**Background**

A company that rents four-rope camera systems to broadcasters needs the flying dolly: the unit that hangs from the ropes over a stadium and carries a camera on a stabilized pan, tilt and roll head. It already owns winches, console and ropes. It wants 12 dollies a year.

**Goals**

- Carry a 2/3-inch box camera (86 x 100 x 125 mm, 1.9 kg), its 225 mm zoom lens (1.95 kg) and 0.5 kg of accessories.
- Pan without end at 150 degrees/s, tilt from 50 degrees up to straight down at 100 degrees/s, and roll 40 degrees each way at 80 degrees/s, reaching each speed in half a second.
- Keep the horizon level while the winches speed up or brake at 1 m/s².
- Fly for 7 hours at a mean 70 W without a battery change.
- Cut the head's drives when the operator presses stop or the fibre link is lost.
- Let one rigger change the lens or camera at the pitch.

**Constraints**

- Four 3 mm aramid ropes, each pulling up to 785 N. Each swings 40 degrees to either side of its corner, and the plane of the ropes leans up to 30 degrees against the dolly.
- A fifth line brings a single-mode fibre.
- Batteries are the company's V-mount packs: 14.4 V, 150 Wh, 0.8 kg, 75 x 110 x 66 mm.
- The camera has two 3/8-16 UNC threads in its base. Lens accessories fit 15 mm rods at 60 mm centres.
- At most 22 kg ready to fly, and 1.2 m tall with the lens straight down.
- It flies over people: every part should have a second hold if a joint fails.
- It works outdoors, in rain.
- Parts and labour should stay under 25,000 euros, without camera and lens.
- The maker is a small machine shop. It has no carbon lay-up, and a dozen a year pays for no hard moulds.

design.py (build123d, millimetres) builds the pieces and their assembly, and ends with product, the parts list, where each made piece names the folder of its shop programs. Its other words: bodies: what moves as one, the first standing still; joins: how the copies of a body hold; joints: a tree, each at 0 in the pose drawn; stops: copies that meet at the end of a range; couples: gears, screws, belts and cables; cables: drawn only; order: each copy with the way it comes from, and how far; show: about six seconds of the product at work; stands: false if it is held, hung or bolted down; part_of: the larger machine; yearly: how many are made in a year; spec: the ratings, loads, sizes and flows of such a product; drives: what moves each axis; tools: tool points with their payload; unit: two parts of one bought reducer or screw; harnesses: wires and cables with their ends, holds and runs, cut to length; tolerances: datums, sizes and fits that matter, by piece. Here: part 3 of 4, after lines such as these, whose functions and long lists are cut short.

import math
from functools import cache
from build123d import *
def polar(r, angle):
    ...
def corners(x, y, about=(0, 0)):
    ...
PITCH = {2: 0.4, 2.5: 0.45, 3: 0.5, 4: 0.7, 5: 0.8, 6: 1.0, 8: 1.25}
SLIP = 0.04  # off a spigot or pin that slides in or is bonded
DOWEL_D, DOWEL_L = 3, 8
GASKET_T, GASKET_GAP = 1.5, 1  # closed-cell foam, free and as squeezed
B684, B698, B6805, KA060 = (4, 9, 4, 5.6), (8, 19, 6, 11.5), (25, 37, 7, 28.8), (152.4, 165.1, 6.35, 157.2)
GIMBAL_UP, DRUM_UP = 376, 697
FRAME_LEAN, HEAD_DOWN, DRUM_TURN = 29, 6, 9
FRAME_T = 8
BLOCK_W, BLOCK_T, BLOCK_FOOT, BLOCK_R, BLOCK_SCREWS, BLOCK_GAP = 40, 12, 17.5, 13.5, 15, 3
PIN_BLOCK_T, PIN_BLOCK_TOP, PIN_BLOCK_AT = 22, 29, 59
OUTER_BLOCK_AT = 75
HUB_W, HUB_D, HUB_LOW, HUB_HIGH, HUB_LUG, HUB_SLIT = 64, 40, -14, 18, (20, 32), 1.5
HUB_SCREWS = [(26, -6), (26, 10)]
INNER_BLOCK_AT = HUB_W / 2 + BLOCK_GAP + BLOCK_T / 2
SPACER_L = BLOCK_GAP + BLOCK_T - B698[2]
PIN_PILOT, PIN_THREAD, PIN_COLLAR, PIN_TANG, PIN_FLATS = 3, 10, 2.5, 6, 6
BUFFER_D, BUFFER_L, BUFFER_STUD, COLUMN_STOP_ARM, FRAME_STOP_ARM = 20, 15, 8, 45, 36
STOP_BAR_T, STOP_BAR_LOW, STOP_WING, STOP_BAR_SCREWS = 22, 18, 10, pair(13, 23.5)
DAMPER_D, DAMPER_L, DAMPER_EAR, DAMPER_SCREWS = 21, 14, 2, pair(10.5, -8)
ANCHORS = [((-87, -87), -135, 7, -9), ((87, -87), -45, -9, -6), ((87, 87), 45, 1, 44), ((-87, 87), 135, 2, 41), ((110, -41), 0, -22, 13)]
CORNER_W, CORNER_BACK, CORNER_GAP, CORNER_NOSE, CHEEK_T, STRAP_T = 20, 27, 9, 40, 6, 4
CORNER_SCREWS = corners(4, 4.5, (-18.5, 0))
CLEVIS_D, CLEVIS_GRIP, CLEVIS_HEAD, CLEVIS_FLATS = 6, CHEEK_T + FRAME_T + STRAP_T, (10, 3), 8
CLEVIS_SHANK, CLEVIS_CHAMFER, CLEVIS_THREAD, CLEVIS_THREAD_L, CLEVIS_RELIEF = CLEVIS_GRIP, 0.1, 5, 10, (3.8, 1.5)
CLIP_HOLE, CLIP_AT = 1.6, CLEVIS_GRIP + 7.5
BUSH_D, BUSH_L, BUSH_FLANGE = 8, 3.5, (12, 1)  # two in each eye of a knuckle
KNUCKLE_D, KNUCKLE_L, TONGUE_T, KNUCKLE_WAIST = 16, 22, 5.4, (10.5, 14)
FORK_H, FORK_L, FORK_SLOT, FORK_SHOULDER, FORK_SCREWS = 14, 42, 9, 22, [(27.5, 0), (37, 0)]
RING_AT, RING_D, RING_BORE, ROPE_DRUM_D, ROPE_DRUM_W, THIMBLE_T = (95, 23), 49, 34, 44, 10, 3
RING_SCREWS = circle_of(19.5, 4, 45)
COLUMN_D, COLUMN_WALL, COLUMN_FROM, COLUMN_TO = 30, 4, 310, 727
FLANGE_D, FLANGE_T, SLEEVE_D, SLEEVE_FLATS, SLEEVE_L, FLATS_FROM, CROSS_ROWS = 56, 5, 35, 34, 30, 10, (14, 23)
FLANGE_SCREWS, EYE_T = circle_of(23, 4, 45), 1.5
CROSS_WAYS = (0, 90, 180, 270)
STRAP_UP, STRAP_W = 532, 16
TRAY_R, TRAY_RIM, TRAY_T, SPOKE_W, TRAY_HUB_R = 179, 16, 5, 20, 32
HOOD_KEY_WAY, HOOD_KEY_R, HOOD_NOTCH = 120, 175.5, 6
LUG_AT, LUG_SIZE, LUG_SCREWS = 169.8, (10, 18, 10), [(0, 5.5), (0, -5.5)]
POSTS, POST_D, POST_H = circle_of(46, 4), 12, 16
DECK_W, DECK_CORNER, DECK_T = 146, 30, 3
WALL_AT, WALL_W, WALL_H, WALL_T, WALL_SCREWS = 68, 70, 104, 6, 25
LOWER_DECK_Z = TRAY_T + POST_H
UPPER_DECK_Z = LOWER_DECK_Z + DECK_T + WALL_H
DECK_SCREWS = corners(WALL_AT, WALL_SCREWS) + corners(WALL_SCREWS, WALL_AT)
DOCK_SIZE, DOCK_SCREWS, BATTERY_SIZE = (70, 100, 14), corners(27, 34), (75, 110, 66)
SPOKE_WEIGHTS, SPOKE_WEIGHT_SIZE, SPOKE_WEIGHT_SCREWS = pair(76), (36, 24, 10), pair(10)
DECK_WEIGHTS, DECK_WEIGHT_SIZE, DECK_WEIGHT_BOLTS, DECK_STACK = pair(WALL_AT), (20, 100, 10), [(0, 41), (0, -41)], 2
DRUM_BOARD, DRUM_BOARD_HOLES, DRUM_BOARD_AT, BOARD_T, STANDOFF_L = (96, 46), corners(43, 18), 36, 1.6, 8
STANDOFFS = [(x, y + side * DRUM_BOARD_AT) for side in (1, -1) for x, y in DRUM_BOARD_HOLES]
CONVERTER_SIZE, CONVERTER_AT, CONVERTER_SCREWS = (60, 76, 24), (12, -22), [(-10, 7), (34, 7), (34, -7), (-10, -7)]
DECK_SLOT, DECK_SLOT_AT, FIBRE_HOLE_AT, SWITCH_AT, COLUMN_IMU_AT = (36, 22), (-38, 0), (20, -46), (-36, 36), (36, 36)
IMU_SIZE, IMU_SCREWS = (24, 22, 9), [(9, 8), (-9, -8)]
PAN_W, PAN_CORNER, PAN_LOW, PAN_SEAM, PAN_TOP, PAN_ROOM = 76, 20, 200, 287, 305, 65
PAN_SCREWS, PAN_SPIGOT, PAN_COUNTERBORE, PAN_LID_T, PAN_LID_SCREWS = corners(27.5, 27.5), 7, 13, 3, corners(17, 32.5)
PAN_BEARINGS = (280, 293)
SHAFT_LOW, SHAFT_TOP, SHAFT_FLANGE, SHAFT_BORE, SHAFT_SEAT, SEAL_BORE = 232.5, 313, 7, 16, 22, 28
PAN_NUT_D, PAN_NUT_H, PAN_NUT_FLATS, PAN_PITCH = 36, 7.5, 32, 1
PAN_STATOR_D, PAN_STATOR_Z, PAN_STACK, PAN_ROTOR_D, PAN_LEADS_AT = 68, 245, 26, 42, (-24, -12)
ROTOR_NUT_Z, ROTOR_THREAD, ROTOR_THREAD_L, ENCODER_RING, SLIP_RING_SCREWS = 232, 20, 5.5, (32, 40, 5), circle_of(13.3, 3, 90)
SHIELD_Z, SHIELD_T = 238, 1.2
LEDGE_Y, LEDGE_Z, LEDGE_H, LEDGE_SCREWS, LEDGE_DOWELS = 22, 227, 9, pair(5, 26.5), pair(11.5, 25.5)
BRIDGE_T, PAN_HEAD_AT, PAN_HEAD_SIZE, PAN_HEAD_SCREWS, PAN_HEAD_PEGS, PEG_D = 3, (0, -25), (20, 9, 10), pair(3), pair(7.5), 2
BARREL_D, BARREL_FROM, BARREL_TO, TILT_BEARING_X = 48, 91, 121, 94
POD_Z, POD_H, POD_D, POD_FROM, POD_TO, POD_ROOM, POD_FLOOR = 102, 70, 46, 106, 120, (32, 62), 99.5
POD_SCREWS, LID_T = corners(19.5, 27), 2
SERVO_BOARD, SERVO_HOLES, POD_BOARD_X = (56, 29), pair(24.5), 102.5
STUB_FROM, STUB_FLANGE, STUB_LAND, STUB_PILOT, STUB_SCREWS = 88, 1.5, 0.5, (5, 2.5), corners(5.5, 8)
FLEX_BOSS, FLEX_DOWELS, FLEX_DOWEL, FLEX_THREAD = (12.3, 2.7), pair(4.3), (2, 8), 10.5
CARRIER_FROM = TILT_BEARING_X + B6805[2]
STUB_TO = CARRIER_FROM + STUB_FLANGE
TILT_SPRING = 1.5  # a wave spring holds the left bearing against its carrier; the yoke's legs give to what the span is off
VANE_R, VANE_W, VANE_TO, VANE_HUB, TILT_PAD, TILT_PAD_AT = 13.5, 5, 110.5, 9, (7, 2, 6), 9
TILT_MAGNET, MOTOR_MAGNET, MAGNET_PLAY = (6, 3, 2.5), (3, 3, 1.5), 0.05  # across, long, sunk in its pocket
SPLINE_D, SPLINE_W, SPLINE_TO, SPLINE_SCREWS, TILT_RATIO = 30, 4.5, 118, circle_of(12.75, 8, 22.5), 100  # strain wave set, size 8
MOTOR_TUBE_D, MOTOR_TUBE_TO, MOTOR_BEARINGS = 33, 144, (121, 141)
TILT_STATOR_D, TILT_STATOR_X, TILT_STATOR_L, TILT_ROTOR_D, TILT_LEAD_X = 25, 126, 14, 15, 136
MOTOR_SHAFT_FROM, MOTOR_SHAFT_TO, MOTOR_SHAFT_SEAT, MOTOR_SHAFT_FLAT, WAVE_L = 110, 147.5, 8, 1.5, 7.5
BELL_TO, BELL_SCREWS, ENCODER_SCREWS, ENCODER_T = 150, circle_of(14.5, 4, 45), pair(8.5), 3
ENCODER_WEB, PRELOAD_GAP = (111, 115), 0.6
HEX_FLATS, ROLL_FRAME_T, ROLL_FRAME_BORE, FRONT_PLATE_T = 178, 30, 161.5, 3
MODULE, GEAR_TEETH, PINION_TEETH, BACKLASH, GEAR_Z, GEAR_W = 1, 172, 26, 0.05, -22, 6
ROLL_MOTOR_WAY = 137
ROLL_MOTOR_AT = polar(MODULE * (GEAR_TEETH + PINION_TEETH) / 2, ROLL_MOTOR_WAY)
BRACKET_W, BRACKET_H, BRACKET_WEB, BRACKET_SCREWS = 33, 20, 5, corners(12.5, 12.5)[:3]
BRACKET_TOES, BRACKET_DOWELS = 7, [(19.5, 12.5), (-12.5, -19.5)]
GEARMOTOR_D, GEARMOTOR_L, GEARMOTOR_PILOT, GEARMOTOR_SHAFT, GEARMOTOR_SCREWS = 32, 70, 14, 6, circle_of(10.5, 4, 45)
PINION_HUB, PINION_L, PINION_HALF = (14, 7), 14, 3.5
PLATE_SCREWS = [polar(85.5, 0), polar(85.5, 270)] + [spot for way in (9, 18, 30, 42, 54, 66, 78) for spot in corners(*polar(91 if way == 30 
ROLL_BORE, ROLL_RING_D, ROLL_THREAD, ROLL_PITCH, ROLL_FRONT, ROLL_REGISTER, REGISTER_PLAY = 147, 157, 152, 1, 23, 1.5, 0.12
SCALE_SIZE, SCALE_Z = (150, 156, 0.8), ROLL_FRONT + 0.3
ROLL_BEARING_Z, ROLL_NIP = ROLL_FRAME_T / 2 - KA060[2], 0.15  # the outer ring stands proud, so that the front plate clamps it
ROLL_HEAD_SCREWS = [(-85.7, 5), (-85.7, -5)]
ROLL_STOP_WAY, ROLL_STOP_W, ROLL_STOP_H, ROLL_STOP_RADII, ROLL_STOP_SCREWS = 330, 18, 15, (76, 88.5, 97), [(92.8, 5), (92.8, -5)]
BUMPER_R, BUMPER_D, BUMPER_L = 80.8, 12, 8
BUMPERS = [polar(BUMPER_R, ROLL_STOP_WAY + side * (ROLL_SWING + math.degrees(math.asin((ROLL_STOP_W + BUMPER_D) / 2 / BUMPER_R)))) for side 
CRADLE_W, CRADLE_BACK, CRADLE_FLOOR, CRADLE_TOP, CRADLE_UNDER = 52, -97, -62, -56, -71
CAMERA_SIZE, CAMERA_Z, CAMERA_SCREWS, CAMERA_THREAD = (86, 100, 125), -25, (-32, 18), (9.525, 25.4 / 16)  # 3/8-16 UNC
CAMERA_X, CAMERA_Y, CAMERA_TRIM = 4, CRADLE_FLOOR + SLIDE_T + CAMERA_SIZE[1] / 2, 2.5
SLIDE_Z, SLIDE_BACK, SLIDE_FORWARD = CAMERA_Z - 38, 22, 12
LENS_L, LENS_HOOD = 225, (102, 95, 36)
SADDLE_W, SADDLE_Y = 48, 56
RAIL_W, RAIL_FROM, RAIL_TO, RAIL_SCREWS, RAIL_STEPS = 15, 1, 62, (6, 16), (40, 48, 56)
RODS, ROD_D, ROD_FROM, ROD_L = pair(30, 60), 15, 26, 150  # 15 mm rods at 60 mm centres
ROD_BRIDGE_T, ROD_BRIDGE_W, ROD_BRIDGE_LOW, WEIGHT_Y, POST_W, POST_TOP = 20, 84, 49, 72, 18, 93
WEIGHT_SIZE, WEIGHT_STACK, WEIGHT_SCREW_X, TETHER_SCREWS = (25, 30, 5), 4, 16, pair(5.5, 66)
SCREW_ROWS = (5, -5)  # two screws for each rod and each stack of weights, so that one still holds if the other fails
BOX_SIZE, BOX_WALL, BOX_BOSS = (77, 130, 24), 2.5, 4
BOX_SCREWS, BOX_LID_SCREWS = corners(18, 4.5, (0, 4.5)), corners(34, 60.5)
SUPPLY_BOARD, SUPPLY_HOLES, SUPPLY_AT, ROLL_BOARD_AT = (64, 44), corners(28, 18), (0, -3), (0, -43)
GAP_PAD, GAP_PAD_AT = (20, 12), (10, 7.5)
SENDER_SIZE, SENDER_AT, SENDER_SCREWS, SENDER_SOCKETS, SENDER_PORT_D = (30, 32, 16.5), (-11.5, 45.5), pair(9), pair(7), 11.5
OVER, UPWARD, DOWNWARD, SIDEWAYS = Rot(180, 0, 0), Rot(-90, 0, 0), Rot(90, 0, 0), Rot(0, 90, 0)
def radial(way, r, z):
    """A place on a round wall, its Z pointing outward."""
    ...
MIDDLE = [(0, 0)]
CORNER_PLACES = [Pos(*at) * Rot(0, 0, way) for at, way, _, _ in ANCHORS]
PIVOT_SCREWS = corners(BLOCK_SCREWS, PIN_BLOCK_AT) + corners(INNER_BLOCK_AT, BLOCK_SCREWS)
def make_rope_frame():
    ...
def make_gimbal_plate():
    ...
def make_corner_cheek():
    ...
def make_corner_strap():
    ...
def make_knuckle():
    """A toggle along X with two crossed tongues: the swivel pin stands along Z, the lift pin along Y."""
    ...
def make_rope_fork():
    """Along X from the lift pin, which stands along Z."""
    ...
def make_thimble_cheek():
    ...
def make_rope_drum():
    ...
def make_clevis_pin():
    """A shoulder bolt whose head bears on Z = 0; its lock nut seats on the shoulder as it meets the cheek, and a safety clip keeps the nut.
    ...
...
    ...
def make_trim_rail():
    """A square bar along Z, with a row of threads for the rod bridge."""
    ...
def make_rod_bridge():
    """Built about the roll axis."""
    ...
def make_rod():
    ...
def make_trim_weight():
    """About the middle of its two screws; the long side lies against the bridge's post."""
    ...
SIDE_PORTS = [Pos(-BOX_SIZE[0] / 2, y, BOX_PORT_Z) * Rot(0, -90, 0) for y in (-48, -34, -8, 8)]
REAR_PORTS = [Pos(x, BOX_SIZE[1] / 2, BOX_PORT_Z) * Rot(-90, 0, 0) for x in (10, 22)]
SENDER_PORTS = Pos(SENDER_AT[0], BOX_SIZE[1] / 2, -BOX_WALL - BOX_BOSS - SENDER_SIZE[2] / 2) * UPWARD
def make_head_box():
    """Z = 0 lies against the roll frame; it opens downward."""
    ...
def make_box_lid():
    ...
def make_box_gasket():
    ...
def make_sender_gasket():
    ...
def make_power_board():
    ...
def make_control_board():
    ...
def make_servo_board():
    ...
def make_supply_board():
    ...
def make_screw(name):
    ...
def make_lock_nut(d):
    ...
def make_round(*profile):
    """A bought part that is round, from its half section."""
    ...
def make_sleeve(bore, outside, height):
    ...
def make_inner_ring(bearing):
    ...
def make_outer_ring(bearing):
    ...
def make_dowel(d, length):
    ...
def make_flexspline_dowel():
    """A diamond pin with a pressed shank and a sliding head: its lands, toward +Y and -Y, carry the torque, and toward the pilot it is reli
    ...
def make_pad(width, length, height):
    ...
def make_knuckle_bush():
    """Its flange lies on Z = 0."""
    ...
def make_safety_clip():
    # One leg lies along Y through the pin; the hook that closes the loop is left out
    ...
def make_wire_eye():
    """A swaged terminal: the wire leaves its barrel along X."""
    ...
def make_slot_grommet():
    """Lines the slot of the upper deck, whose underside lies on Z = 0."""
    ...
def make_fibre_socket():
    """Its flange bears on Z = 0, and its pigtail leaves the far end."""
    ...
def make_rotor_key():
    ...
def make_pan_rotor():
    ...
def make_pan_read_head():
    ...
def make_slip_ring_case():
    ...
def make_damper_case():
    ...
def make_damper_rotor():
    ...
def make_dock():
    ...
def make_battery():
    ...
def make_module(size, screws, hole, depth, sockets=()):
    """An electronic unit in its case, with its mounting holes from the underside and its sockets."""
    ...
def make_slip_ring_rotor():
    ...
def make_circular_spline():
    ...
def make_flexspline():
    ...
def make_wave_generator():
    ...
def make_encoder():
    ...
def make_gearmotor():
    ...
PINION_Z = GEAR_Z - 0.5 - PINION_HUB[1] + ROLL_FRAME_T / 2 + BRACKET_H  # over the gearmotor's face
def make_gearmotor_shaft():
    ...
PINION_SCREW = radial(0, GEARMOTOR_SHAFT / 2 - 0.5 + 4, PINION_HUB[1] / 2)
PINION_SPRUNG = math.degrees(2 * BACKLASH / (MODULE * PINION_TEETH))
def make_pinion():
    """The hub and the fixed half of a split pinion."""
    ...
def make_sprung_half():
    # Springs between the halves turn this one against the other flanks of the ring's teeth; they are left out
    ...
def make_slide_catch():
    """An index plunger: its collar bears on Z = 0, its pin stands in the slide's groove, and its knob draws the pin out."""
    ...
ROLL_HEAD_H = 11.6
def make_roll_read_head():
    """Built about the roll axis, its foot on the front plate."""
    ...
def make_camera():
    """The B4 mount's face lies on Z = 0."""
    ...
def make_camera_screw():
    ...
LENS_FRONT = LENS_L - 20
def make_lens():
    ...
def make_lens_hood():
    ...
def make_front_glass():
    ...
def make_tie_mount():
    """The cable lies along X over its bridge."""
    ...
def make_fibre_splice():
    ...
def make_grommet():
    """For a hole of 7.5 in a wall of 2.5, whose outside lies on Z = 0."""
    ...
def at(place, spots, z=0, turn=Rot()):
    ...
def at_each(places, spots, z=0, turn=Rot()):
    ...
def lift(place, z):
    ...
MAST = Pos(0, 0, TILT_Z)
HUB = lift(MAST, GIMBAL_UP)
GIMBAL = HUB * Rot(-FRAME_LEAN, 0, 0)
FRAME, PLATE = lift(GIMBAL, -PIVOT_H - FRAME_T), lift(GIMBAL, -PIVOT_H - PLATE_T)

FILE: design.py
FRAME_CORNERS = [FRAME * place for place in CORNER_PLACES]
KNUCKLES = [lift(place, FRAME_T / 2) * Rot(0, 0, anchor[2]) for place, anchor in zip(FRAME_CORNERS, ANCHORS)]
BUSHES = [lift(place * eye * side, TONGUE_T / 2) for place in KNUCKLES for eye in (Pos(), Pos(KNUCKLE_L, 0) * DOWNWARD) for side in (Rot(), OVER)]
FORKS = [place * Pos(KNUCKLE_L, 0) * Rot(0, -anchor[3], 0) * Rot(90, 0, 0) for place, anchor in zip(KNUCKLES, ANCHORS)]
RINGS = [place * Pos(*RING_AT) for place in FORKS]
CLEVIS_PINS = [lift(place, FRAME_T + CHEEK_T) for place in FRAME_CORNERS] + [lift(place, CLEVIS_GRIP / 2) for place in FORKS]
# Front, rear, right and left pivot
PIVOTS = [GIMBAL * Rot(0, 0, way) * Location(across(r + BLOCK_T / 2)) for way, r in ((-90, OUTER_BLOCK_AT), (90, OUTER_BLOCK_AT), (0, INNER_BLOCK_AT), (180, INNER_BLOCK_AT))]
PIN_BLOCKS = [lift(place, -BLOCK_T - BLOCK_GAP) for place in PIVOTS[:2]]
BUFFERS = [place * COLUMN_STOP for place in PIN_BLOCKS] + [PIN_BLOCKS[1] * seat for seat in FRAME_STOPS]
DAMPERS = PIVOTS[::2]

DRUM = lift(MAST, DRUM_UP) * Rot(0, 0, DRUM_TURN)
FLANGES = [lift(MAST, SHAFT_TOP), lift(DRUM, TRAY_T + FLANGE_T) * OVER]
WIRE_EYE = FLANGES[0] * Pos(*FLANGE_SCREWS[3], FLANGE_T) * Rot(0, 0, 20)
HOOD, LOWER_DECK, UPPER_DECK = lift(DRUM, TRAY_T), lift(DRUM, LOWER_DECK_Z), lift(DRUM, UPPER_DECK_Z)
WALLS = [lift(UPPER_DECK, -WALL_H / 2) * Rot(0, 0, way) * Location(across(WALL_AT)) for way in CROSS_WAYS]
DOCKS = [lift(place, WALL_T / 2) for place in WALLS]
POWER_BOARD, CONTROL_BOARD = (UPPER_DECK * Pos(0, side * DRUM_BOARD_AT, STANDOFF_L) for side in (1, -1))
CONVERTER = UPPER_DECK * Pos(*CONVERTER_AT) * OVER
CONVERTER_HOLES = [(x - CONVERTER_AT[0], CONVERTER_AT[1] - y) for x, y in CONVERTER_SCREWS]
CONVERTER_LC = [Pos(x - CONVERTER_AT[0], CONVERTER_AT[1] - y, CONVERTER_SIZE[2]) for x, y in ((6, 0), FIBRE_HOLE_AT)]
CONVERTER_GH = Pos(-CONVERTER_SIZE[0] / 2, -14, 14) * Rot(0, -90, 0)
DECK_STACKS = at(UPPER_DECK, DECK_WEIGHTS, DECK_T)
SWITCH, FIBRE_SOCKET = at(LOWER_DECK, [SWITCH_AT, FIBRE_HOLE_AT], 0, OVER)

PAN_HEAD = MAST * Pos(*PAN_HEAD_AT, LEDGE_Z)
RIGHT, LEFT = (MAST * end for end in TILT_ENDS)
TILT_BEARINGS = [lift(RIGHT, TILT_BEARING_X), lift(LEFT, TILT_BEARING_X + TILT_SPRING)]
POD_BOARDS = [end * Pos(0, POD_Z, POD_BOARD_X) * Rot(0, 0, 90) for end in (LEFT, RIGHT)]
POD_LIDS = [end * Pos(0, POD_Z, POD_TO + GASKET_GAP) for end in (LEFT, RIGHT)]
ENCODERS = [lift(LEFT, ENCODER_WEB[1]), lift(RIGHT, BELL_TO)]

HEAD = MAST * Rot(HEAD_DOWN, 0, 0)
STUB_ENDS = [HEAD * end for end in TILT_ENDS]
FLEXSPLINE = lift(STUB_ENDS[0], STUB_TO + STUB_LAND)
TILT_PADS = [STUB_ENDS[1] * Pos(TILT_PAD_AT, side * (VANE_W + TILT_PAD[1]) / 2, VANE_TO - TILT_PAD[2]) for side in (1, -1)]
ROLL = HEAD * Rot(90, 0, 0)
PLATE_FACE = lift(ROLL, ROLL_FRAME_T / 2 + FRONT_PLATE_T)
ROLL_MOTOR = ROLL * Pos(*ROLL_MOTOR_AT, -ROLL_FRAME_T / 2 - BRACKET_H)
PINION = ROLL_MOTOR * Rot(0, 0, ROLL_MOTOR_WAY + 180 + (ROLL_MOTOR_WAY * GEAR_TEETH + 180) % 360 / PINION_TEETH)
SLIDE = ROLL * Pos(0, CRADLE_FLOOR, SLIDE_Z)
CAMERA = ROLL * Pos(CAMERA_X, CAMERA_Y, CAMERA_Z)
RAIL = ROLL * Pos(0, SADDLE_Y - RAIL_W / 2, RAIL_FROM)
ROD_BRIDGE = lift(ROLL, RAIL_STEPS[1])
WEIGHT_STACKS = [ROD_BRIDGE * Pos(0, WEIGHT_Y) * UPWARD * side * Pos(WEIGHT_SCREW_X, 0) for side in SIDES]
IMUS = [LOWER_DECK * Pos(*COLUMN_IMU_AT, DECK_T), ROLL * CRADLE_IMU]
BOX = lift(HEAD, -HEX_FLATS / 2)
BOX_LID = lift(BOX, -BOX_SIZE[2] - GASKET_GAP - LID_T)
ROLL_BOARD, CAMERA_SUPPLY, SENDER = at(BOX, [ROLL_BOARD_AT, SUPPLY_AT, SENDER_AT], -BOX_WALL - BOX_BOSS, OVER)
TIE_MOUNTS = [ROLL * radial(240, HEX_FLATS / 2, z) * Rot(0, 0, 90) * Pos(-22, 0) for z in (1, -10)]
SPLICE = BOX * Pos(-BOX_SIZE[0] / 2, 49, -15) * Rot(0, -90, 115)

SENDER_LC, SENDER_SMA = (Pos(x, -SENDER_SIZE[1] / 2, SENDER_SIZE[2] / 2) * DOWNWARD for x, _ in SENDER_SOCKETS)
GROMMETS = [lift(LEFT, BARREL_TO) * CAP_GROMMET] + [BOX * port for port in SIDE_PORTS + REAR_PORTS]

# Screws without a lock nut, the gimbal pins, the rotor nut and the ring nut are set with medium thread locker
SCREWS = {
    "Corner screw": ("ISO7380 M4x18", at_each(FRAME_CORNERS, CORNER_SCREWS, -STRAP_T, OVER)),
    "Fork bolt": ("ISO4762 M4x22", at_each(FORKS, FORK_SCREWS, ROPE_DRUM_W / 2 + THIMBLE_T)),
    "Ring screw": ("ISO7380 M2.5x6", at_each([place * side for place in RINGS for side in (Rot(), OVER)], RING_SCREWS, ROPE_DRUM_W / 2 + THIMBLE_T)),
    "Frame screw": ("ISO7380 M4x14", at(FRAME, corners(BLOCK_SCREWS, OUTER_BLOCK_AT), 0, OVER)),
    "Block screw": ("ISO7380 M4x12", at(PLATE, PIVOT_SCREWS, 0, OVER)),
    "Stop bar screw": ("ISO4762 M5x30", at(PIN_BLOCKS[1], STOP_BAR_SCREWS, STOP_BAR_T)),
    "Damper screw": ("ISO4762 M2.5x8", at_each(DAMPERS, DAMPER_SCREWS, DAMPER_EAR)),
    "Hub screw": ("ISO4762 M5x20", at(HUB * Location(across(HUB_LUG[0] / 2 - 1)), HUB_SCREWS)),
    "Cross screw": ("ISO7380 M4x6", [flange * seat for flange in FLANGES for seat in CROSS_SEATS]),
    "Head screw": ("ISO4762 M5x12", at(FLANGES[0], FLANGE_SCREWS[:3], FLANGE_T) + [lift(WIRE_EYE, EYE_T)]),
    "Tray bolt": ("ISO4762 M5x20", at(DRUM, FLANGE_SCREWS, 0, OVER)),
    "Lug screw": ("ISO7380 M3x12", at_each([DRUM * place for place in LUG_PLACES], LUG_SCREWS, -TRAY_T, OVER)),
    "Hood key screw": ("ISO7380 M3x5", at(HOOD, [polar(HOOD_KEY_R, HOOD_KEY_WAY)])),
    "Hood screw": ("ISO7380 M3x10", [HOOD * place for place in HOOD_SCREWS]),
    "Spoke screw": ("ISO7380 M4x12", at(DRUM, POSTS, 0, OVER) + at_each(at(DRUM, SPOKE_WEIGHTS), SPOKE_WEIGHT_SCREWS, 0, OVER)),
    "Deck screw": ("ISO7380 M4x10", at(LOWER_DECK, POSTS, DECK_T)),
    "Wall screw": ("ISO7380 M3x10", at(LOWER_DECK, DECK_SCREWS, 0, OVER) + at(UPPER_DECK, DECK_SCREWS, DECK_T)),
    "Deck weight bolt": ("ISO4762 M4x30", at_each(DECK_STACKS, DECK_WEIGHT_BOLTS, DECK_STACK * DECK_WEIGHT_SIZE[2])),
    "Dock screw": ("ISO4762 M3x10", at_each(DOCKS, DOCK_SCREWS, 4)),
    "Converter screw": ("ISO7380 M3x8", at(UPPER_DECK, CONVERTER_SCREWS, DECK_T)),
    "Drum board screw": ("ISO7380 M3x6", at(UPPER_DECK, STANDOFFS, STANDOFF_L + BOARD_T)),
    "Sensor screw": ("ISO4762 M2.5x12", at_each(IMUS, IMU_SCREWS, IMU_SIZE[2])),
    "Cap screw": ("ISO4762 M4x16", at(MAST, PAN_SCREWS, PAN_TOP - PAN_COUNTERBORE)),
    "Pan lid screw": ("ISO10642 M3x10", at(MAST, PAN_LID_SCREWS, PAN_LOW - PAN_LID_T, OVER)),
    "Pan nut screw": ("ISO4026 M3x5", [lift(MAST, PAN_BEARINGS[0]) * PAN_NUT_SCREW]),
    "Bridge screw": ("ISO4762 M3x10", at(MAST, LEDGE_SCREWS, LEDGE_Z - BRIDGE_T, OVER)),
    "Pan head screw": ("ISO4762 M2x6", at(PAN_HEAD, PAN_HEAD_SCREWS, -BRIDGE_T, OVER)),
    "Slip ring screw": ("ISO4762 M2x6", at(MAST, SLIP_RING_SCREWS, ROTOR_NUT_Z - 2, OVER)),
    "Carrier screw": ("ISO10642 M3x10", [MAST * place for place in CARRIER_SCREWS]),
    "Spline screw": ("ISO4762 M2x8", at(RIGHT, SPLINE_SCREWS, SPLINE_TO - SPLINE_W, OVER)),
    "Bell screw": ("ISO4762 M2x10", at(RIGHT, BELL_SCREWS, BELL_TO)),
    "Encoder screw": ("ISO4762 M2x6", at_each(ENCODERS, ENCODER_SCREWS, ENCODER_T)),
    "Cover screw": ("ISO7380 M2.5x6", [lift(end, BARREL_TO) * place for end in (LEFT, RIGHT) for place in COVER_SCREWS]),
    "Board screw": ("ISO4762 M2.5x6", at_each(POD_BOARDS, SERVO_HOLES, BOARD_T)),
    "Box board screw": ("ISO4762 M2.5x5", at(ROLL_BOARD, SERVO_HOLES, BOARD_T) + at(CAMERA_SUPPLY, SUPPLY_HOLES, BOARD_T)),
    "Lid screw": ("ISO7380 M2.5x8", at_each(POD_LIDS, POD_SCREWS, LID_T) + at(BOX_LID, BOX_LID_SCREWS, 0, OVER)),
    "Flexspline screw": ("ISO4762 M3x10", [lift(FLEXSPLINE, FLEX_BOSS[1] + 0.8)]),
    "Stub screw": ("ISO10642 M3x22", at(STUB_ENDS[0], STUB_SCREWS, STUB_TO) + at(STUB_ENDS[1], STUB_SCREWS, VANE_FROM)),
    "Plate screw": ("ISO7380 M3x8", at(PLATE_FACE, PLATE_SCREWS)),
    "Bracket screw": ("ISO4762 M3x40", at(PLATE_FACE * Pos(*ROLL_MOTOR_AT), BRACKET_SCREWS)),
    "Gearmotor screw": ("ISO10642 M3x10", at(ROLL_MOTOR, GEARMOTOR_SCREWS, BRACKET_WEB)),
    "Pinion screw": ("ISO4026 M3x4", [lift(PINION, PINION_Z) * PINION_SCREW]),
    "Roll head screw": ("ISO4762 M2x14", at(PLATE_FACE, ROLL_HEAD_SCREWS, ROLL_HEAD_H)),
    "Roll stop screw": ("ISO4762 M3x25", at(ROLL * ROLL_STOP, ROLL_STOP_SCREWS, ROLL_STOP_H)),
    "Bumper screw": ("ISO7380 M4x14", at(ROLL, BUMPERS, GEAR_Z - BUMPER_L, OVER)),
    "Saddle screw": ("ISO10642 M4x12", [ROLL * place for place in RING_HOLES]),
    "Jaw screw": ("ISO4762 M4x20", at(ROLL * Location(across(JAW_TO)), JAW_HOLES)),
    "Rail screw": ("ISO4762 M4x20", [ROLL * Pos(0, SADDLE_Y - RAIL_W + 4.5, z) * DOWNWARD for z in RAIL_SCREWS]),
    "Post screw": ("ISO4762 M5x40", [ROD_BRIDGE * Pos(0, POST_TOP - 7) * UPWARD]),
    "Rod screw": ("ISO4026 M4x5", [ROD_BRIDGE * Pos(0, RODS[0][1]) * radial(way, RODS[0][0] + ROD_D / 2 + 5, z) for way in (0, 180) for z in SCREW_ROWS]),
    "Weight screw": ("ISO7380 M4x30", at_each(WEIGHT_STACKS, [(0, y) for y in SCREW_ROWS], WEIGHT_STACK * WEIGHT_SIZE[2])),
    "Tether screw": ("ISO7380 M3x6", at(ROD_BRIDGE, TETHER_SCREWS, ROD_BRIDGE_T / 2)),
    "Box screw": ("ISO7380 M3x10", at(BOX, BOX_SCREWS, -BOX_WALL, OVER)),
    "Sender screw": ("ISO7380 M2.5x20", at(SENDER, SENDER_SCREWS, SENDER_SIZE[2])),
}


def screws(name):
    size, places = SCREWS[name]
    return [place * make_screw(size) for place in places]


def copies(piece, places):
    return [place * piece for place in places]


if __name__ == "__main__":
    stator_r, turns = PAN_STATOR_D / 2, (PAN_ROTOR_D / 2 + 1.5, PAN_ROOM / 2 - 1.5)
    pan_stator = make_round((turns[0], -5), (turns[1], -5), (turns[1], 0), (stator_r - SLIP / 2, 0), (stator_r - SLIP / 2, PAN_STACK), (turns[1], PAN_STACK), (turns[1], PAN_STACK + 5),
                            (turns[0], PAN_STACK + 5), (turns[0] - 1, PAN_STACK), (turns[0] - 1, 0))
    buffer = make_round((0, -BUFFER_STUD), (3, -BUFFER_STUD), (3, 0), (BUFFER_D / 2, 0), (BUFFER_D / 2, BUFFER_L), (0, BUFFER_L))
    switch = make_round((0, 14), (2, 14), (1.5, 4), (8, 4), (8, 0), (6, 0), (6, -24), (0, -24))
    assembly = Compound(children=[
        FRAME * make_rope_frame(),  # Rope frame-1
        PLATE * make_gimbal_plate(),  # Gimbal plate-1
        *copies(make_corner_cheek(), at_each(FRAME_CORNERS, MIDDLE, FRAME_T)),  # Corner cheek
        *copies(make_corner_strap(), at_each(FRAME_CORNERS, MIDDLE, -STRAP_T)),  # Corner strap
        *copies(make_knuckle(), KNUCKLES),  # Knuckle
        *copies(make_knuckle_bush(), BUSHES),  # Knuckle bush
        *copies(make_rope_fork(), FORKS),  # Rope fork
        *copies(make_thimble_cheek(), [lift(place, z) for place in FORKS for z in (ROPE_DRUM_W / 2, -ROPE_DRUM_W / 2 - THIMBLE_T)]),  # Thimble cheek
        *copies(make_rope_drum(), at_each(RINGS, MIDDLE, -ROPE_DRUM_W / 2)),  # Rope drum
        *copies(make_lock_nut(4), at_each(FORKS, FORK_SCREWS, -ROPE_DRUM_W / 2 - THIMBLE_T, OVER * Rot(0, 0, 90))),  # Fork nut
        *copies(make_clevis_pin(), CLEVIS_PINS),  # Clevis pin
        *copies(make_lock_nut(CLEVIS_THREAD), at_each(CLEVIS_PINS, MIDDLE, -CLEVIS_GRIP, OVER)),  # Clevis nut
        *copies(make_safety_clip(), at_each(CLEVIS_PINS, MIDDLE, -CLIP_AT)),  # Safety clip
        *copies(make_bearing_block(), PIVOTS),  # Bearing block
        *copies(make_pin_block(), PIN_BLOCKS),  # Pin block
        *copies(make_outer_ring(B698), at_each(PIVOTS, MIDDLE, -B698[2])),  # Gimbal bearing outer
        *copies(make_inner_ring(B698), at_each(PIVOTS, MIDDLE, -B698[2])),  # Gimbal bearing inner
        *copies(make_gimbal_spacer(), at_each(PIVOTS, MIDDLE, -B698[2] - SPACER_L)),  # Gimbal spacer
        *copies(make_gimbal_pin(), PIVOTS),  # Gimbal pin
        PIN_BLOCKS[1] * make_stop_bar(),  # Stop bar-1
        *copies(buffer, BUFFERS),  # Rubber stop
        *copies(make_damper_case(), DAMPERS),  # Damper case
        *copies(make_damper_rotor(), DAMPERS),  # Damper rotor
        HUB * make_hub(),  # Hub-1
        lift(MAST, COLUMN_FROM) * make_column(),  # Column-1
        *copies(make_column_flange(), FLANGES),  # Column flange
        WIRE_EYE * make_wire_eye(),  # Safety wire eye-1
        lift(MAST, STRAP_UP - STRAP_W / 2) * make_sleeve(COLUMN_D - SLIP, COLUMN_D + 2, STRAP_W),  # Fibre strap-1
        DRUM * make_tray(),  # Tray-1
        *copies(make_lock_nut(5), at(DRUM, FLANGE_SCREWS, TRAY_T + FLANGE_T)),  # Tray nut
        *copies(make_hood_lug(), [DRUM * place for place in LUG_PLACES]),  # Hood lug
        HOOD * make_hood(),  # Hood-1
        *copies(make_spoke_weight(), at(DRUM, SPOKE_WEIGHTS, TRAY_T)),  # Spoke weight
        *copies(make_deck_post(), at(DRUM, POSTS, TRAY_T)),  # Deck post
        LOWER_DECK * make_lower_deck(),  # Lower deck-1
        UPPER_DECK * make_upper_deck(),  # Upper deck-1
        UPPER_DECK * Pos(*DECK_SLOT_AT) * make_slot_grommet(),  # Slot grommet-1
        *copies(make_deck_weight(), [lift(place, k * DECK_WEIGHT_SIZE[2]) for k in range(DECK_STACK) for place in DECK_STACKS]),  # Deck weight
        *copies(make_lock_nut(4), at_each(DECK_STACKS, DECK_WEIGHT_BOLTS, -DECK_T, OVER)),  # Deck weight nut
        *copies(make_battery_wall(), WALLS),  # Battery wall
        *copies(make_dock(), DOCKS),  # Battery dock
        *copies(make_battery(), at_each(DOCKS, MIDDLE, DOCK_SIZE[2])),  # Battery
        *copies(make_sleeve(3, 4.2, STANDOFF_L), at(UPPER_DECK, STANDOFFS)),  # Standoff
        POWER_BOARD * make_power_board(),  # Power board-1
        CONTROL_BOARD * make_control_board(),  # Control board-1
        CONVERTER * make_module(CONVERTER_SIZE, CONVERTER_HOLES, 3, 7, [(CONVERTER_GH, 4.4, 9), *[(place, 6.2, 9.2) for place in CONVERTER_LC]]),  # Fibre converter-1
        SWITCH * switch,  # Main switch-1
        FIBRE_SOCKET * make_fibre_socket(),  # Fibre socket-1
        *copies(make_sleeve(12, 16, 3), at_each([SWITCH, FIBRE_SOCKET], MIDDLE, -DECK_T - 3)),  # Panel nut
        *copies(make_module(IMU_SIZE, IMU_SCREWS, 2.7, IMU_SIZE[2]), IMUS),  # Inertial sensor
        lift(MAST, SHAFT_LOW) * make_pan_shaft(),  # Pan shaft-1
        lift(MAST, PAN_SEAM) * make_pan_cap(),  # Pan cap-1
        lift(MAST, PAN_TOP - 4.5) * make_sleeve(SEAL_BORE, B6805[1], 4),  # Pan seal-1
        *copies(make_outer_ring(B6805), [lift(MAST, z) for z in PAN_BEARINGS]),  # Pan bearing outer
        *copies(make_inner_ring(B6805), [lift(MAST, z) for z in PAN_BEARINGS]),  # Pan bearing inner
        lift(MAST, PAN_BEARINGS[0] + B6805[2]) * make_pan_spacer(),  # Pan spacer-1
        lift(MAST, PAN_BEARINGS[0]) * make_pan_nut(),  # Pan nut-1
        lift(MAST, SHIELD_Z) * make_pan_shield(),  # Pan shield-1
        lift(MAST, PAN_STATOR_Z) * pan_stator,  # Pan stator-1
        lift(MAST, SHAFT_LOW) * KEY_SEAT * make_rotor_key(),  # Rotor key-1
        lift(MAST, PAN_STATOR_Z) * make_pan_rotor(),  # Pan rotor-1
        lift(MAST, ROTOR_NUT_Z) * make_rotor_nut(),  # Rotor nut-1
        lift(MAST, ROTOR_NUT_Z) * make_sleeve(*ENCODER_RING),  # Pan encoder ring-1
        PAN_HEAD * make_pan_read_head(),  # Pan read head-1
        lift(MAST, ROTOR_NUT_Z) * make_slip_ring_case(),  # Slip ring case-1
        lift(MAST, ROTOR_NUT_Z - 2.2) * make_slip_ring_rotor(),  # Slip ring rotor-1
        lift(MAST, LEDGE_Z) * make_sensor_bridge(),  # Sensor bridge-1
        *copies(make_dowel(DOWEL_D, DOWEL_L), at(MAST, LEDGE_DOWELS, LEDGE_Z - BRIDGE_T)),  # Bridge dowel
        MAST * make_yoke(),  # Yoke-1
        lift(MAST, PAN_LOW) * OVER * make_pan_lid(),  # Pan lid-1
        *copies(make_servo_board(), [*POD_BOARDS, ROLL_BOARD]),  # Servo board
        *copies(make_pod_gasket(), at_each(POD_LIDS, MIDDLE, -GASKET_GAP)),  # Pod gasket
        *copies(make_pod_lid(), POD_LIDS),  # Pod lid
        lift(LEFT, TILT_BEARING_X) * make_sleeve(31, B6805[1] - 0.4, TILT_SPRING),  # Tilt wave washer-1
        *copies(make_outer_ring(B6805), TILT_BEARINGS),  # Tilt bearing outer
        *copies(make_inner_ring(B6805), TILT_BEARINGS),  # Tilt bearing inner
        lift(STUB_ENDS[0], STUB_FROM) * make_drive_stub(),  # Drive stub-1
        lift(STUB_ENDS[1], STUB_FROM) * make_encoder_stub(),  # Encoder stub-1
        *copies(make_pad(*TILT_PAD), TILT_PADS),  # Tilt bumper
        lift(RIGHT, CARRIER_FROM) * make_motor_carrier(),  # Motor carrier-1
        lift(RIGHT, SPLINE_TO - SPLINE_W) * make_circular_spline(),  # Circular spline-1
        FLEXSPLINE * make_flexspline(),  # Flexspline-1
        *copies(make_flexspline_dowel(), at(FLEXSPLINE, FLEX_DOWELS, STUB_PILOT[1] - FLEX_DOWEL[1])),  # Flexspline dowel
        lift(FLEXSPLINE, FLEX_BOSS[1]) * make_sleeve(3.2, 9, 0.8),  # Flexspline washer-1
        lift(RIGHT, MOTOR_SHAFT_FROM) * make_wave_generator(),  # Wave generator-1
        lift(RIGHT, MOTOR_SHAFT_FROM) * make_motor_shaft(),  # Motor shaft-1
        *copies(make_outer_ring(B684), [lift(RIGHT, x) for x in MOTOR_BEARINGS]),  # Motor bearing outer
        *copies(make_inner_ring(B684), [lift(RIGHT, x) for x in MOTOR_BEARINGS]),  # Motor bearing inner
        lift(RIGHT, TILT_STATOR_X) * make_sleeve(TILT_ROTOR_D + 0.6, TILT_STATOR_D - SLIP, TILT_STATOR_L),  # Tilt stator-1
        lift(RIGHT, TILT_STATOR_X + 1) * make_sleeve(MOTOR_SHAFT_SEAT, TILT_ROTOR_D, TILT_STATOR_L - 2),  # Tilt rotor-1
        lift(RIGHT, MOTOR_BEARINGS[1] + B684[2]) * make_sleeve(6.8, 8.8, PRELOAD_GAP),  # Wave washer-1
        lift(RIGHT, MOTOR_BEARINGS[1]) * make_end_bell(),  # End bell-1
        lift(RIGHT, MOTOR_SHAFT_TO - MOTOR_MAGNET[2]) * make_sleeve(0, *MOTOR_MAGNET[:2]),  # Motor magnet-1
        lift(LEFT, VANE_TO) * make_sleeve(0, *TILT_MAGNET[:2]),  # Tilt magnet-1
        *copies(make_encoder(), ENCODERS),  # Encoder
        lift(LEFT, CARRIER_FROM) * make_encoder_carrier(),  # Encoder carrier-1
        *copies(make_cover_gasket(), at_each([LEFT, RIGHT], MIDDLE, BARREL_TO)),  # Cover gasket
        lift(RIGHT, BARREL_TO) * make_motor_cover(),  # Motor cover-1
        lift(LEFT, BARREL_TO) * make_cable_cap(),  # Cable cap-1
        ROLL * make_roll_frame(),  # Roll frame-1
        lift(ROLL, ROLL_FRAME_T / 2) * make_front_plate(),  # Front plate-1
        lift(ROLL, ROLL_BEARING_Z) * make_outer_ring(KA060),  # Roll bearing outer-1
        lift(ROLL, ROLL_BEARING_Z) * make_inner_ring(KA060),  # Roll bearing inner-1
        ROLL * make_roll_ring(),  # Roll ring-1
        lift(ROLL, ROLL_FRAME_T / 2) * make_ring_nut(),  # Ring nut-1
        lift(ROLL, SCALE_Z) * make_sleeve(*SCALE_SIZE),  # Roll scale-1
        ROLL * ROLL_STOP * make_roll_stop(),  # Roll stop-1
        *copies(make_sleeve(4.2, BUMPER_D, BUMPER_L), at(ROLL, BUMPERS, GEAR_Z - BUMPER_L)),  # Roll bumper
        PLATE_FACE * make_roll_read_head(),  # Roll read head-1
        ROLL_MOTOR * make_motor_bracket(),  # Motor bracket-1
        *copies(make_dowel(DOWEL_D, DOWEL_L), at(ROLL_MOTOR, BRACKET_DOWELS, BRACKET_H + 3 - DOWEL_L)),  # Bracket dowel
        ROLL_MOTOR * make_gearmotor(),  # Roll gearmotor-1
        PINION * make_gearmotor_shaft(),  # Gearmotor shaft-1
        lift(PINION, PINION_Z) * make_pinion(),  # Pinion-1
        lift(PINION, PINION_Z + PINION_L - PINION_HALF) * Rot(0, 0, PINION_SPRUNG) * make_sprung_half(),  # Pinion sprung half-1
        ROLL * make_cradle(),  # Cradle-1
        ROLL * make_clamp_jaw(),  # Clamp jaw-1
        SLIDE * make_camera_slide(),  # Camera slide-1

        ROLL * CATCH * make_slide_catch(),  # Slide catch-1
        *copies(make_camera_screw(), [SLIDE * Pos(CAMERA_X, CAMERA_SCREW_Y, z) * DOWNWARD for z in CAMERA_SCREWS]),  # Camera screw
        CAMERA * make_camera(),  # Camera-1
        CAMERA * make_lens(),  # Zoom lens-1
        lift(CAMERA, LENS_L - LENS_HOOD[2]) * make_lens_hood(),  # Lens hood-1
        lift(CAMERA, LENS_FRONT - 12) * make_front_glass(),  # Front glass-1
        ROLL * make_saddle(),  # Saddle-1
        RAIL * make_trim_rail(),  # Trim rail-1
        ROD_BRIDGE * make_rod_bridge(),  # Rod bridge-1
        *copies(make_rod(), at(ROLL, RODS, ROD_FROM)),  # Rod
        *copies(make_trim_weight(), [lift(place, k * WEIGHT_SIZE[2]) for k in range(WEIGHT_STACK) for place in WEIGHT_STACKS]),  # Trim weight
        BOX * make_head_box(),  # Head box-1
        lift(BOX, -BOX_SIZE[2] - GASKET_T) * make_box_gasket(),  # Box gasket-1
        BOX_LID * make_box_lid(),  # Box lid-1
        CAMERA_SUPPLY * Pos(*GAP_PAD_AT, -BOX_BOSS) * make_pad(*GAP_PAD, BOX_BOSS),  # Gap pad-1
        lift(BOX * SENDER_PORTS, -BOX_WALL - GASKET_T) * make_sender_gasket(),  # Sender gasket-1
        CAMERA_SUPPLY * make_supply_board(),  # Supply board-1
        SENDER * make_module(SENDER_SIZE, SENDER_SCREWS, 2.7, SENDER_SIZE[2], [(SENDER_LC, 6.2, 9.2), (SENDER_SMA, 5, 5)]),  # Video sender-1
        *copies(make_grommet(), GROMMETS),  # Grommet
        *copies(make_tie_mount(), TIE_MOUNTS),  # Tie mount
        SPLICE * make_fibre_splice(),  # Fibre splice-1
        *screws("Corner screw"),  # Corner screw
        *screws("Fork bolt"),  # Fork bolt
        *screws("Ring screw"),  # Ring screw
        *screws("Block screw"),  # Block screw
        *screws("Frame screw"),  # Frame screw
        *screws("Stop bar screw"),  # Stop bar screw
        *screws("Damper screw"),  # Damper screw
        *screws("Hub screw"),  # Hub screw
        *screws("Cross screw"),  # Cross screw
        *screws("Head screw"),  # Head screw
        *screws("Tray bolt"),  # Tray bolt
        *screws("Lug screw"),  # Lug screw
        *screws("Hood screw"),  # Hood screw
        *screws("Hood key screw"),  # Hood key screw
        *screws("Spoke screw"),  # Spoke screw
        *screws("Deck screw"),  # Deck screw
        *screws("Wall screw"),  # Wall screw
        *screws("Deck weight bolt"),  # Deck weight bolt
        *screws("Dock screw"),  # Dock screw
        *screws("Converter screw"),  # Converter screw
        *screws("Drum board screw"),  # Drum board screw
        *screws("Sensor screw"),  # Sensor screw
        *screws("Cap screw"),  # Cap screw
        *screws("Pan lid screw"),  # Pan lid screw
        *screws("Pan nut screw"),  # Pan nut screw
        *screws("Bridge screw"),  # Bridge screw
        *screws("Pan head screw"),  # Pan head screw
        *screws("Slip ring screw"),  # Slip ring screw
        *screws("Carrier screw"),  # Carrier screw
        *screws("Spline screw"),  # Spline screw
        *screws("Bell screw"),  # Bell screw
        *screws("Encoder screw"),  # Encoder screw
        *screws("Cover screw"),  # Cover screw
        *screws("Board screw"),  # Board screw
        *screws("Box board screw"),  # Box board screw
        *screws("Lid screw"),  # Lid screw
        *screws("Flexspline screw"),  # Flexspline screw
        *screws("Stub screw"),  # Stub screw
        *screws("Plate screw"),  # Plate screw
        *screws("Bracket screw"),  # Bracket screw
        *screws("Gearmotor screw"),  # Gearmotor screw
        *screws("Pinion screw"),  # Pinion screw
        *screws("Roll head screw"),  # Roll head screw
        *screws("Roll stop screw"),  # Roll stop screw
        *screws("Bumper screw"),  # Bumper screw
        *screws("Saddle screw"),  # Saddle screw
        *screws("Jaw screw"),  # Jaw screw
        *screws("Rail screw"),  # Rail screw
        *screws("Post screw"),  # Post screw
        *screws("Rod screw"),  # Rod screw
        *screws("Weight screw"),  # Weight screw
        *screws("Tether screw"),  # Tether screw
        *screws("Box screw"),  # Box screw
        *screws("Sender screw"),  # Sender screw
    ])


# ---------------------------------------------------------------- product

def point(place, x=0, y=0, z=0):
    return [round(v, 3) for v in (place * Pos(x, y, z)).position]


def way(place, x=0, y=0, z=1):
    return [round(v, 6) for v in ((place * Pos(x, y, z)).position - place.position).normalized()]


def some(name, first, last=None):
    return [f"{name}-{k}" for k in range(first, (last or first) + 1)]


def both(*names):
    return [copy for name in names for copy in some(name, 1, 2)]


def every(*names):
    """All copies of these screws, and the one copy of any other piece."""
    return [copy for name in names for copy in some(name, 1, len(SCREWS[name][1]) if name in SCREWS else 1)]


def made(material, finish, *names):
    return {name: {"folder": name.lower().replace(" ", "_"), "material": material, "finish": finish} for name in names}


def bought(name, finish, material, grams, threads=()):
    return {"bought": name, "finish": finish, "material": material, "grams": grams, **({"threads": threads} if threads else {})}


def thread(male, d, start, end, spots=MIDDLE, pitch=None):
    return [{"male": male, "d": d, "pitch": pitch or PITCH[d], "from": [x, y, start], "to": [x, y, end]} for x, y in spots]


BLACK, PAINT, BRIGHT, STEEL = "#1c1d1f anodised", "#1c1d1f paint", "aluminium", "stainless steel"
DAMPER = "rotary vane damper 21 mm, 0.5 Nm"
PAN_MOTOR = "frameless torque motor 68 x 26, 24 V, 1.1 Nm at 2.8 A, peak 3.1 Nm"
TILT_MOTOR = "frameless brushless motor 25 x 8, 24 V, 0.06 Nm at 2.5 A, peak 0.2 Nm"
REDUCER = "strain wave reducer component set, size 8, 100:1, 2.4 Nm, peak 4.8 Nm"
GEARMOTOR = "brushless servo motor 32 mm, 24 V 45 W, with backlash-free strain wave gear 30:1, 0.75 Nm, peak 1.8 Nm, and Hall sensors"
SPLIT_PINION = "anti-backlash split spur gear, module 1, 26 teeth, stainless, sprung to 0.3 Nm"
SLIP_RING = "capsule slip ring 16 mm, 12 x 3 A, with single-mode optical rotary joint"
PAN_BEARING = "angular contact ball bearing 71805, 25 x 37 x 7"
ROLL_BEARING = "sealed thin-section four-point ball bearing, 152.4 x 165.1 x 6.35"
LENS = "2/3-inch wide zoom lens, B4 mount, with servo unit and hood"
MAIN_SWITCH = "locking toggle switch M12, 36 V DC 15 A, with nut"

PIECES = {
    **made("aluminium 7075-T6", BLACK, "Rope frame", "Gimbal plate", "Corner cheek", "Corner strap", "Rope fork", "Thimble cheek", "Rope drum", "Bearing block", "Pin block", "Stop bar", "Hub", "Ring nut"),
    **made("aluminium 7075-T6", BRIGHT, "Knuckle", "Drive stub", "Encoder stub", "Roll ring"),
    **made("aluminium 6061-T6", BLACK, "Column flange", "Hood lug", "Deck post", "Lower deck", "Upper deck", "Battery wall", "Pan cap", "Pod lid", "Roll frame", "Front plate",
           "Motor bracket", "Roll stop", "Cradle", "Saddle", "Rod bridge", "Rod", "Head box", "Box lid"),
    **made("aluminium 6061-T6", BRIGHT, "Column", "Tray", "Pan lid", "Sensor bridge", "Encoder carrier", "Trim rail"),
    **made("aluminium 6061-T6", "#8c1c22 anodised", "Camera slide", "Clamp jaw"),
    **made("stainless steel 303", STEEL, "Gimbal pin", "Gimbal spacer", "Pan shaft", "Pan spacer", "Pan nut", "Rotor nut", "Motor carrier", "End bell", "Motor shaft"),
    **made("stainless steel 430", STEEL, "Pan shield"),
    **made("stainless steel 420", STEEL, "Clevis pin"),  # from bar that is sold quenched and tempered
    **made("stainless steel 304", STEEL, "Trim weight", "Spoke weight", "Deck weight"),
    **made("aluminium A356", PAINT, "Yoke"),
    **made("ASA", "#1c1d1f plastic", "Hood"),
    **made("PA12", PAINT, "Motor cover", "Cable cap"),
    **made("foam", "black rubber", "Pod gasket", "Cover gasket", "Box gasket", "Sender gasket"),
    **made("FR4", "green plastic", "Power board", "Control board", "Servo board", "Supply board"),
    **{name: {"bought": size, "finish": STEEL} for name, (size, _) in SCREWS.items()},
    "Fork nut": {"bought": "ISO10511 M4", "finish": STEEL},
    "Deck weight nut": {"bought": "ISO10511 M4", "finish": STEEL},
    "Tray nut": {"bought": "ISO7040 M5", "finish": STEEL},
    "Clevis nut": {"bought": "ISO7040 M5", "finish": STEEL},
    "Safety clip": bought("safety clip for a 5 mm bolt, wire 1.4", STEEL, "stainless spring steel 301", 0.5),
    "Knuckle bush": bought(f"flanged plain bush, PTFE on bronze, 6 x 8 x {BUSH_L}, flange 12, shortened from stock", "bronze", "phosphor bronze", 1.2),
    "Safety wire eye": bought("safety wire 2 mm, 7 x 19, with swaged eye M5", STEEL, "stainless steel 316", 1.4),
    **{name: {"bought": f"ISO2338 {DOWEL_D}x{DOWEL_L}"} for name in ("Bridge dowel", "Bracket dowel")},
    "Flexspline dowel": bought("diamond locating pin {} x {}, hardened, shank p6, head f6".format(*FLEX_DOWEL), "steel", "steel", 0.2),
    "Flexspline washer": bought("washer DIN 9021 M3", STEEL, "steel", 0.3),
    "Rotor key": bought("parallel key DIN 6885 A 3 x 3 x 12", "steel", "steel", 0.8),
    "Standoff": {"bought": f"STANDOFF M3x{STANDOFF_L}"},
    **{f"{use} bearing {side}": {"bought": f"BEARING {size}"} for use, size in (("Gimbal", 698), ("Tilt", 6805), ("Motor", 684)) for side in ("outer", "inner")},
    "Pan bearing outer": bought(PAN_BEARING, "steel", "steel", 13),
    "Pan bearing inner": bought(PAN_BEARING, "steel", "steel", 8),
    "Roll bearing outer": bought(ROLL_BEARING, "steel", "steel", 80),
    "Roll bearing inner": bought(ROLL_BEARING, "steel", "steel", 50),
    "Pan seal": bought("rotary lip seal 28 x 37 x 4", "black rubber", "rubber NBR", 3),
    "Rubber stop": bought("rubber buffer 20 x 15, 70 Shore A, with M6 stud", "black rubber", "rubber NR", 12, thread(True, 6, 0, -BUFFER_STUD)),
    "Tilt bumper": bought("self-adhesive polyurethane bumper 7 x 6 x 2, 90 Shore A", "black rubber", "TPU", 0.1),
    "Roll bumper": bought("rubber bumper 12 x 8, bonded on a steel bush for M4", "black rubber", "rubber NR", 2),
    "Gap pad": bought("self-adhesive thermal gap pad 20 x 12, 3 W/mK, 4.5 thick when free", "grey rubber", "silicone", 3),
    "Slot grommet": bought("oval rubber grommet for a slot of 36 x 22", "black rubber", "rubber EPDM", 1),
    "Slide catch": bought("spring index plunger M8, pin 4", STEEL, "stainless steel 303", 12, thread(True, 8, 0, CRADLE_UNDER - CRADLE_FLOOR + 0.5)),
    "Pinion": bought(SPLIT_PINION, STEEL, "steel", 24, [{"male": False, "d": 3, "pitch": PITCH[3], "from": [PINION_HUB[0] / 2, 0, PINION_HUB[1] / 2], "to": [GEARMOTOR_SHAFT / 2, 0, PINION_HUB[1] / 2]}]),
    "Pinion sprung half": bought(SPLIT_PINION, STEEL, "steel", 11),
    "Damper case": bought(DAMPER, PAINT, "zinc", 20),
    "Damper rotor": bought(DAMPER, "steel", "steel", 10),
    "Fibre strap": bought("self-fusing rubber tape, 16 wide", "black rubber", "rubber EPDM", 2),
    "Battery dock": bought("V-mount battery plate with spring latch, 7.5 A fuse at its plus contact, and lead", "black plastic", "PA6", 110),
    "Battery": bought("V-mount lithium-ion battery 14.4 V 150 Wh with protection circuit and thermistor", "dark grey plastic", "ABS", 800),
    "Fibre converter": bought("fibre converter and CWDM multiplexer, RS-422, 9 to 36 V 4 W", "blue paint", "aluminium", 150, thread(False, 3, 0, 7, CONVERTER_HOLES)),
    "Video sender": bought("3G-SDI fibre transmitter with sealed sockets, 12 V 2 W", BRIGHT, "aluminium", 40),
    "Main switch": bought(MAIN_SWITCH, "chrome", "brass", 20, thread(True, 12, 0, -10, pitch=0.75)),
    "Fibre socket": bought("bulkhead LC socket M12 with pigtail", "chrome", "brass", 12, thread(True, 12, 0, -10, pitch=0.75)),
    "Panel nut": bought("panel nut M12 x 0.75", "chrome", "brass", 2, thread(False, 12, 0, 3, pitch=0.75)),
    "Inertial sensor": bought("inertial measurement unit, CAN, 5 to 36 V 0.5 W", "orange paint", "aluminium", 12),
    "Pan stator": bought(PAN_MOTOR, "copper", "steel", 330),
    "Pan rotor": bought(PAN_MOTOR, "steel", "steel", 170),
    "Pan encoder ring": bought("magnetic ring 40 mm for an absolute encoder", "blackened steel", "steel", 16),
    "Pan read head": bought("absolute encoder read head, 19 bit, 3.3 V", "black plastic", "aluminium", 4, thread(False, 2, 0, 5, PAN_HEAD_SCREWS)),
    "Slip ring case": bought(SLIP_RING, BRIGHT, "aluminium", 25),
    "Slip ring rotor": bought(SLIP_RING, "brass", "brass", 15),
    "Circular spline": bought(REDUCER, "steel", "steel", 12),
    "Flexspline": bought(REDUCER, "steel", "steel", 6),
    "Wave generator": bought(REDUCER, "steel", "steel", 9),
    "Tilt stator": bought(TILT_MOTOR, "copper", "steel", 22),
    "Tilt rotor": bought(TILT_MOTOR, "steel", "steel", 9),
    "Wave washer": bought("wave washer for bearing preload, 8.8 x 6.8, 1.1 high when free, 10 N as fitted at 0.6", "steel", "steel", 0.1),
    "Tilt wave washer": bought("wave washer for bearing preload, 36.6 x 31, 3 high when free, 100 N as fitted at 1.5", "steel", "steel", 1),
    # Both magnets are magnetized across their diameter
    "Motor magnet": {"bought": "MAGNET 3x3"},
    "Tilt magnet": {"bought": "MAGNET 6x3"},
    "Encoder": bought("on-axis absolute magnetic encoder 22 mm, 17 bit, 3.3 V", "green plastic", "FR4", 3),
    "Roll scale": bought("magnetic ring scale 156 mm on stainless carrier", STEEL, "steel", 8),
    "Roll read head": bought("absolute encoder read head for a ring scale, 18 bit, 3.3 V", "black plastic", "aluminium", 6),
    "Roll gearmotor": bought(GEARMOTOR, PAINT, "steel", 300, thread(False, 3, 0, -7, GEARMOTOR_SCREWS)),
    "Gearmotor shaft": bought(GEARMOTOR, "steel", "steel", 7),
    "Camera": bought("2/3-inch broadcast box camera, B4 mount, 12 V 24 W", "#2a2b2e paint", "aluminium", 1900,
                     [{"male": False, "d": CAMERA_THREAD[0], "pitch": CAMERA_THREAD[1], "from": [0, -CAMERA_SIZE[1] / 2, SLIDE_Z - CAMERA_Z + z],
                       "to": [0, 12 - CAMERA_SIZE[1] / 2, SLIDE_Z - CAMERA_Z + z]} for z in CAMERA_SCREWS]),
    "Camera screw": bought("camera screw 3/8-16 UNC", STEEL, "steel", 12, thread(True, CAMERA_THREAD[0], 0, -12.5, pitch=CAMERA_THREAD[1])),
    "Zoom lens": bought(LENS, "#2a2b2e paint", "aluminium", 1800),
    "Lens hood": bought(LENS, "black plastic", "ABS", 90),
    "Front glass": bought(LENS, "#05070c plastic", "glass", 60),
    "Fibre splice": bought("fusion splice protector in an adhesive holder with strain relief and LC pigtail", "black plastic", "PA6", 1),
    "Tie mount": bought("adhesive cable tie mount 12 x 9", "black plastic", "PA6", 0.2),
    "Grommet": bought("rubber sealing grommet for a 7.5 hole", "black rubber", "rubber EPDM", 0.3),
}
PIECES["Gimbal pin"]["threads"] = thread(True, 6, -B698[2] - SPACER_L - PIN_PILOT - 2, -B698[2] - SPACER_L - PIN_PILOT - PIN_THREAD)
PIECES["Clevis pin"]["threads"] = thread(True, CLEVIS_THREAD, -CLEVIS_SHANK - CLEVIS_RELIEF[1], -CLEVIS_SHANK - CLEVIS_THREAD_L)
PIECES["Pin block"]["threads"] = thread(False, 6, -PIN_PILOT - 0.5, -PIN_BLOCK_T)
PIECES["Hub"]["threads"] = [{"male": False, "d": 6, "pitch": 1, "from": [side * (HUB_W / 2 - PIN_PILOT - 0.5), 0, 0], "to": [side * COLUMN_D / 2, 0, 0]} for side in (1, -1)]
PIECES["Pan shaft"]["threads"] = thread(True, B6805[0], *PAN_THREAD, pitch=PAN_PITCH) + thread(True, ROTOR_THREAD, 0, ROTOR_THREAD_L, pitch=PAN_PITCH)
PIECES["Rotor nut"]["threads"] = thread(False, ROTOR_THREAD, 0, ROTOR_NUT_THREAD, pitch=PAN_PITCH)
PIECES["Pan nut"]["threads"] = thread(False, B6805[0], 0, -PAN_NUT_H, pitch=PAN_PITCH)
PIECES["Roll ring"]["threads"] = thread(True, ROLL_THREAD, ROLL_FRONT, ROLL_FRAME_T / 2 + ROLL_REGISTER + 2, pitch=ROLL_PITCH)
PIECES["Ring nut"]["threads"] = thread(False, ROLL_THREAD, *NUT_THREAD, pitch=ROLL_PITCH)

FIVE = range(1, len(ANCHORS) + 1)
BODIES = {
    "frame": ["Rope frame-1"],
    **{f"knuckle {k}": some("Knuckle", k) + some("Knuckle bush", 4 * k - 3, 4 * k) for k in FIVE},
    **{f"anchor {k}": some("Rope fork", k) + some("Rope drum", k) + some("Ring screw", 8 * k - 7, 8 * k) + [f"{name}-{5 + k}" for name in ("Clevis pin", "Clevis nut", "Safety clip")]
       + [copy for name in ("Thimble cheek", "Fork bolt", "Fork nut") for copy in some(name, 2 * k - 1, 2 * k)] for k in FIVE},
    "plate": [*every("Gimbal plate", "Block screw", "Stop bar", "Stop bar screw"), "Damper rotor-1", "Damper case-2", *some("Damper screw", 3, 4), *some("Rubber stop", 1, 4),
              *both("Pin block", "Gimbal pin", "Gimbal spacer", "Gimbal bearing inner"), *some("Bearing block", 3, 4), *some("Gimbal bearing outer", 3, 4)],
    "mast": ["Damper rotor-2", *[copy for name in ("Gimbal pin", "Gimbal spacer", "Gimbal bearing inner") for copy in some(name, 3, 4)],
             *every("Hub", "Hub screw", "Column", "Cross screw", "Head screw", "Safety wire eye", "Fibre strap", "Tray", "Tray bolt", "Lug screw", "Hood", "Hood screw", "Hood key screw", "Spoke screw",
                    "Deck screw", "Lower deck", "Upper deck", "Slot grommet", "Wall screw", "Deck weight bolt", "Dock screw", "Power board", "Control board", "Drum board screw", "Fibre converter",
                    "Converter screw", "Main switch", "Fibre socket", "Inertial sensor", "Pan shaft", "Pan spacer", "Pan nut", "Pan nut screw", "Rotor key", "Pan rotor", "Rotor nut",
                    "Pan encoder ring", "Slip ring case", "Slip ring screw"),
             *both("Column flange", "Spoke weight", "Panel nut", "Sensor screw", "Pan bearing inner"),
             *[copy for name, count in (("Tray nut", 4), ("Hood lug", 6), ("Deck post", 4), ("Battery wall", 4), ("Battery dock", 4), ("Battery", 4),
                                        ("Deck weight", 2 * DECK_STACK), ("Deck weight nut", 4), ("Standoff", 8)) for copy in some(name, 1, count)]],
    "yoke": [*every("Yoke", "Pan cap", "Cap screw", "Pan seal", "Pan shield", "Pan stator", "Pan read head", "Pan head screw", "Slip ring rotor", "Sensor bridge", "Bridge screw", "Pan lid", "Pan lid screw",
                    "Motor carrier", "Circular spline", "Spline screw", "Tilt stator", "Wave washer", "Tilt wave washer", "End bell", "Bell screw", "Encoder screw", "Encoder carrier", "Carrier screw",
                    "Motor cover", "Cable cap", "Cover screw", "Grommet", "Board screw"), *some("Lid screw", 1, 8),
             *both("Pan bearing outer", "Bridge dowel", "Servo board", "Pod gasket", "Pod lid", "Cover gasket", "Tilt bearing outer", "Motor bearing outer", "Encoder")],
    "tilt rotor": every("Motor shaft", "Wave generator", "Tilt rotor", "Motor magnet") + both("Motor bearing inner"),
    "roll frame": [*every("Roll frame", "Front plate", "Plate screw", "Drive stub", "Encoder stub", "Stub screw", "Flexspline", "Flexspline washer", "Flexspline screw", "Tilt magnet", "Roll bearing outer",
                          "Roll read head", "Roll head screw", "Roll stop", "Roll stop screw", "Motor bracket", "Bracket screw", "Roll gearmotor", "Gearmotor screw", "Head box", "Box screw", "Box gasket",
                          "Box lid", "Gap pad", "Supply board", "Box board screw", "Video sender", "Sender gasket", "Sender screw", "Fibre splice"),
                   *both("Tilt bearing inner", "Tilt bumper", "Flexspline dowel", "Bracket dowel", "Tie mount"), "Servo board-3", *some("Lid screw", 9, 12), *some("Grommet", 2, len(GROMMETS))],
    "pinion": every("Pinion", "Pinion sprung half", "Pinion screw", "Gearmotor shaft"),
    "camera": [*every("Roll ring", "Roll bearing inner", "Ring nut", "Roll scale", "Bumper screw", "Cradle", "Saddle", "Saddle screw", "Clamp jaw", "Jaw screw", "Camera slide", "Slide catch", "Camera",
                      "Zoom lens", "Lens hood", "Front glass", "Trim rail", "Rail screw", "Rod bridge", "Post screw", "Rod screw", "Weight screw", "Tether screw"),
               *both("Roll bumper", "Camera screw", "Rod"), *some("Trim weight", 1, 2 * WEIGHT_STACK), "Inertial sensor-2", *some("Sensor screw", 3, 4)],
}


def hinge(name, on, moves, place, axis=(0, 0, 1), **more):
    return {"name": name, "type": "hinge", "on": on, "moves": moves, "at": point(place), "axis": way(place, *axis), **more}
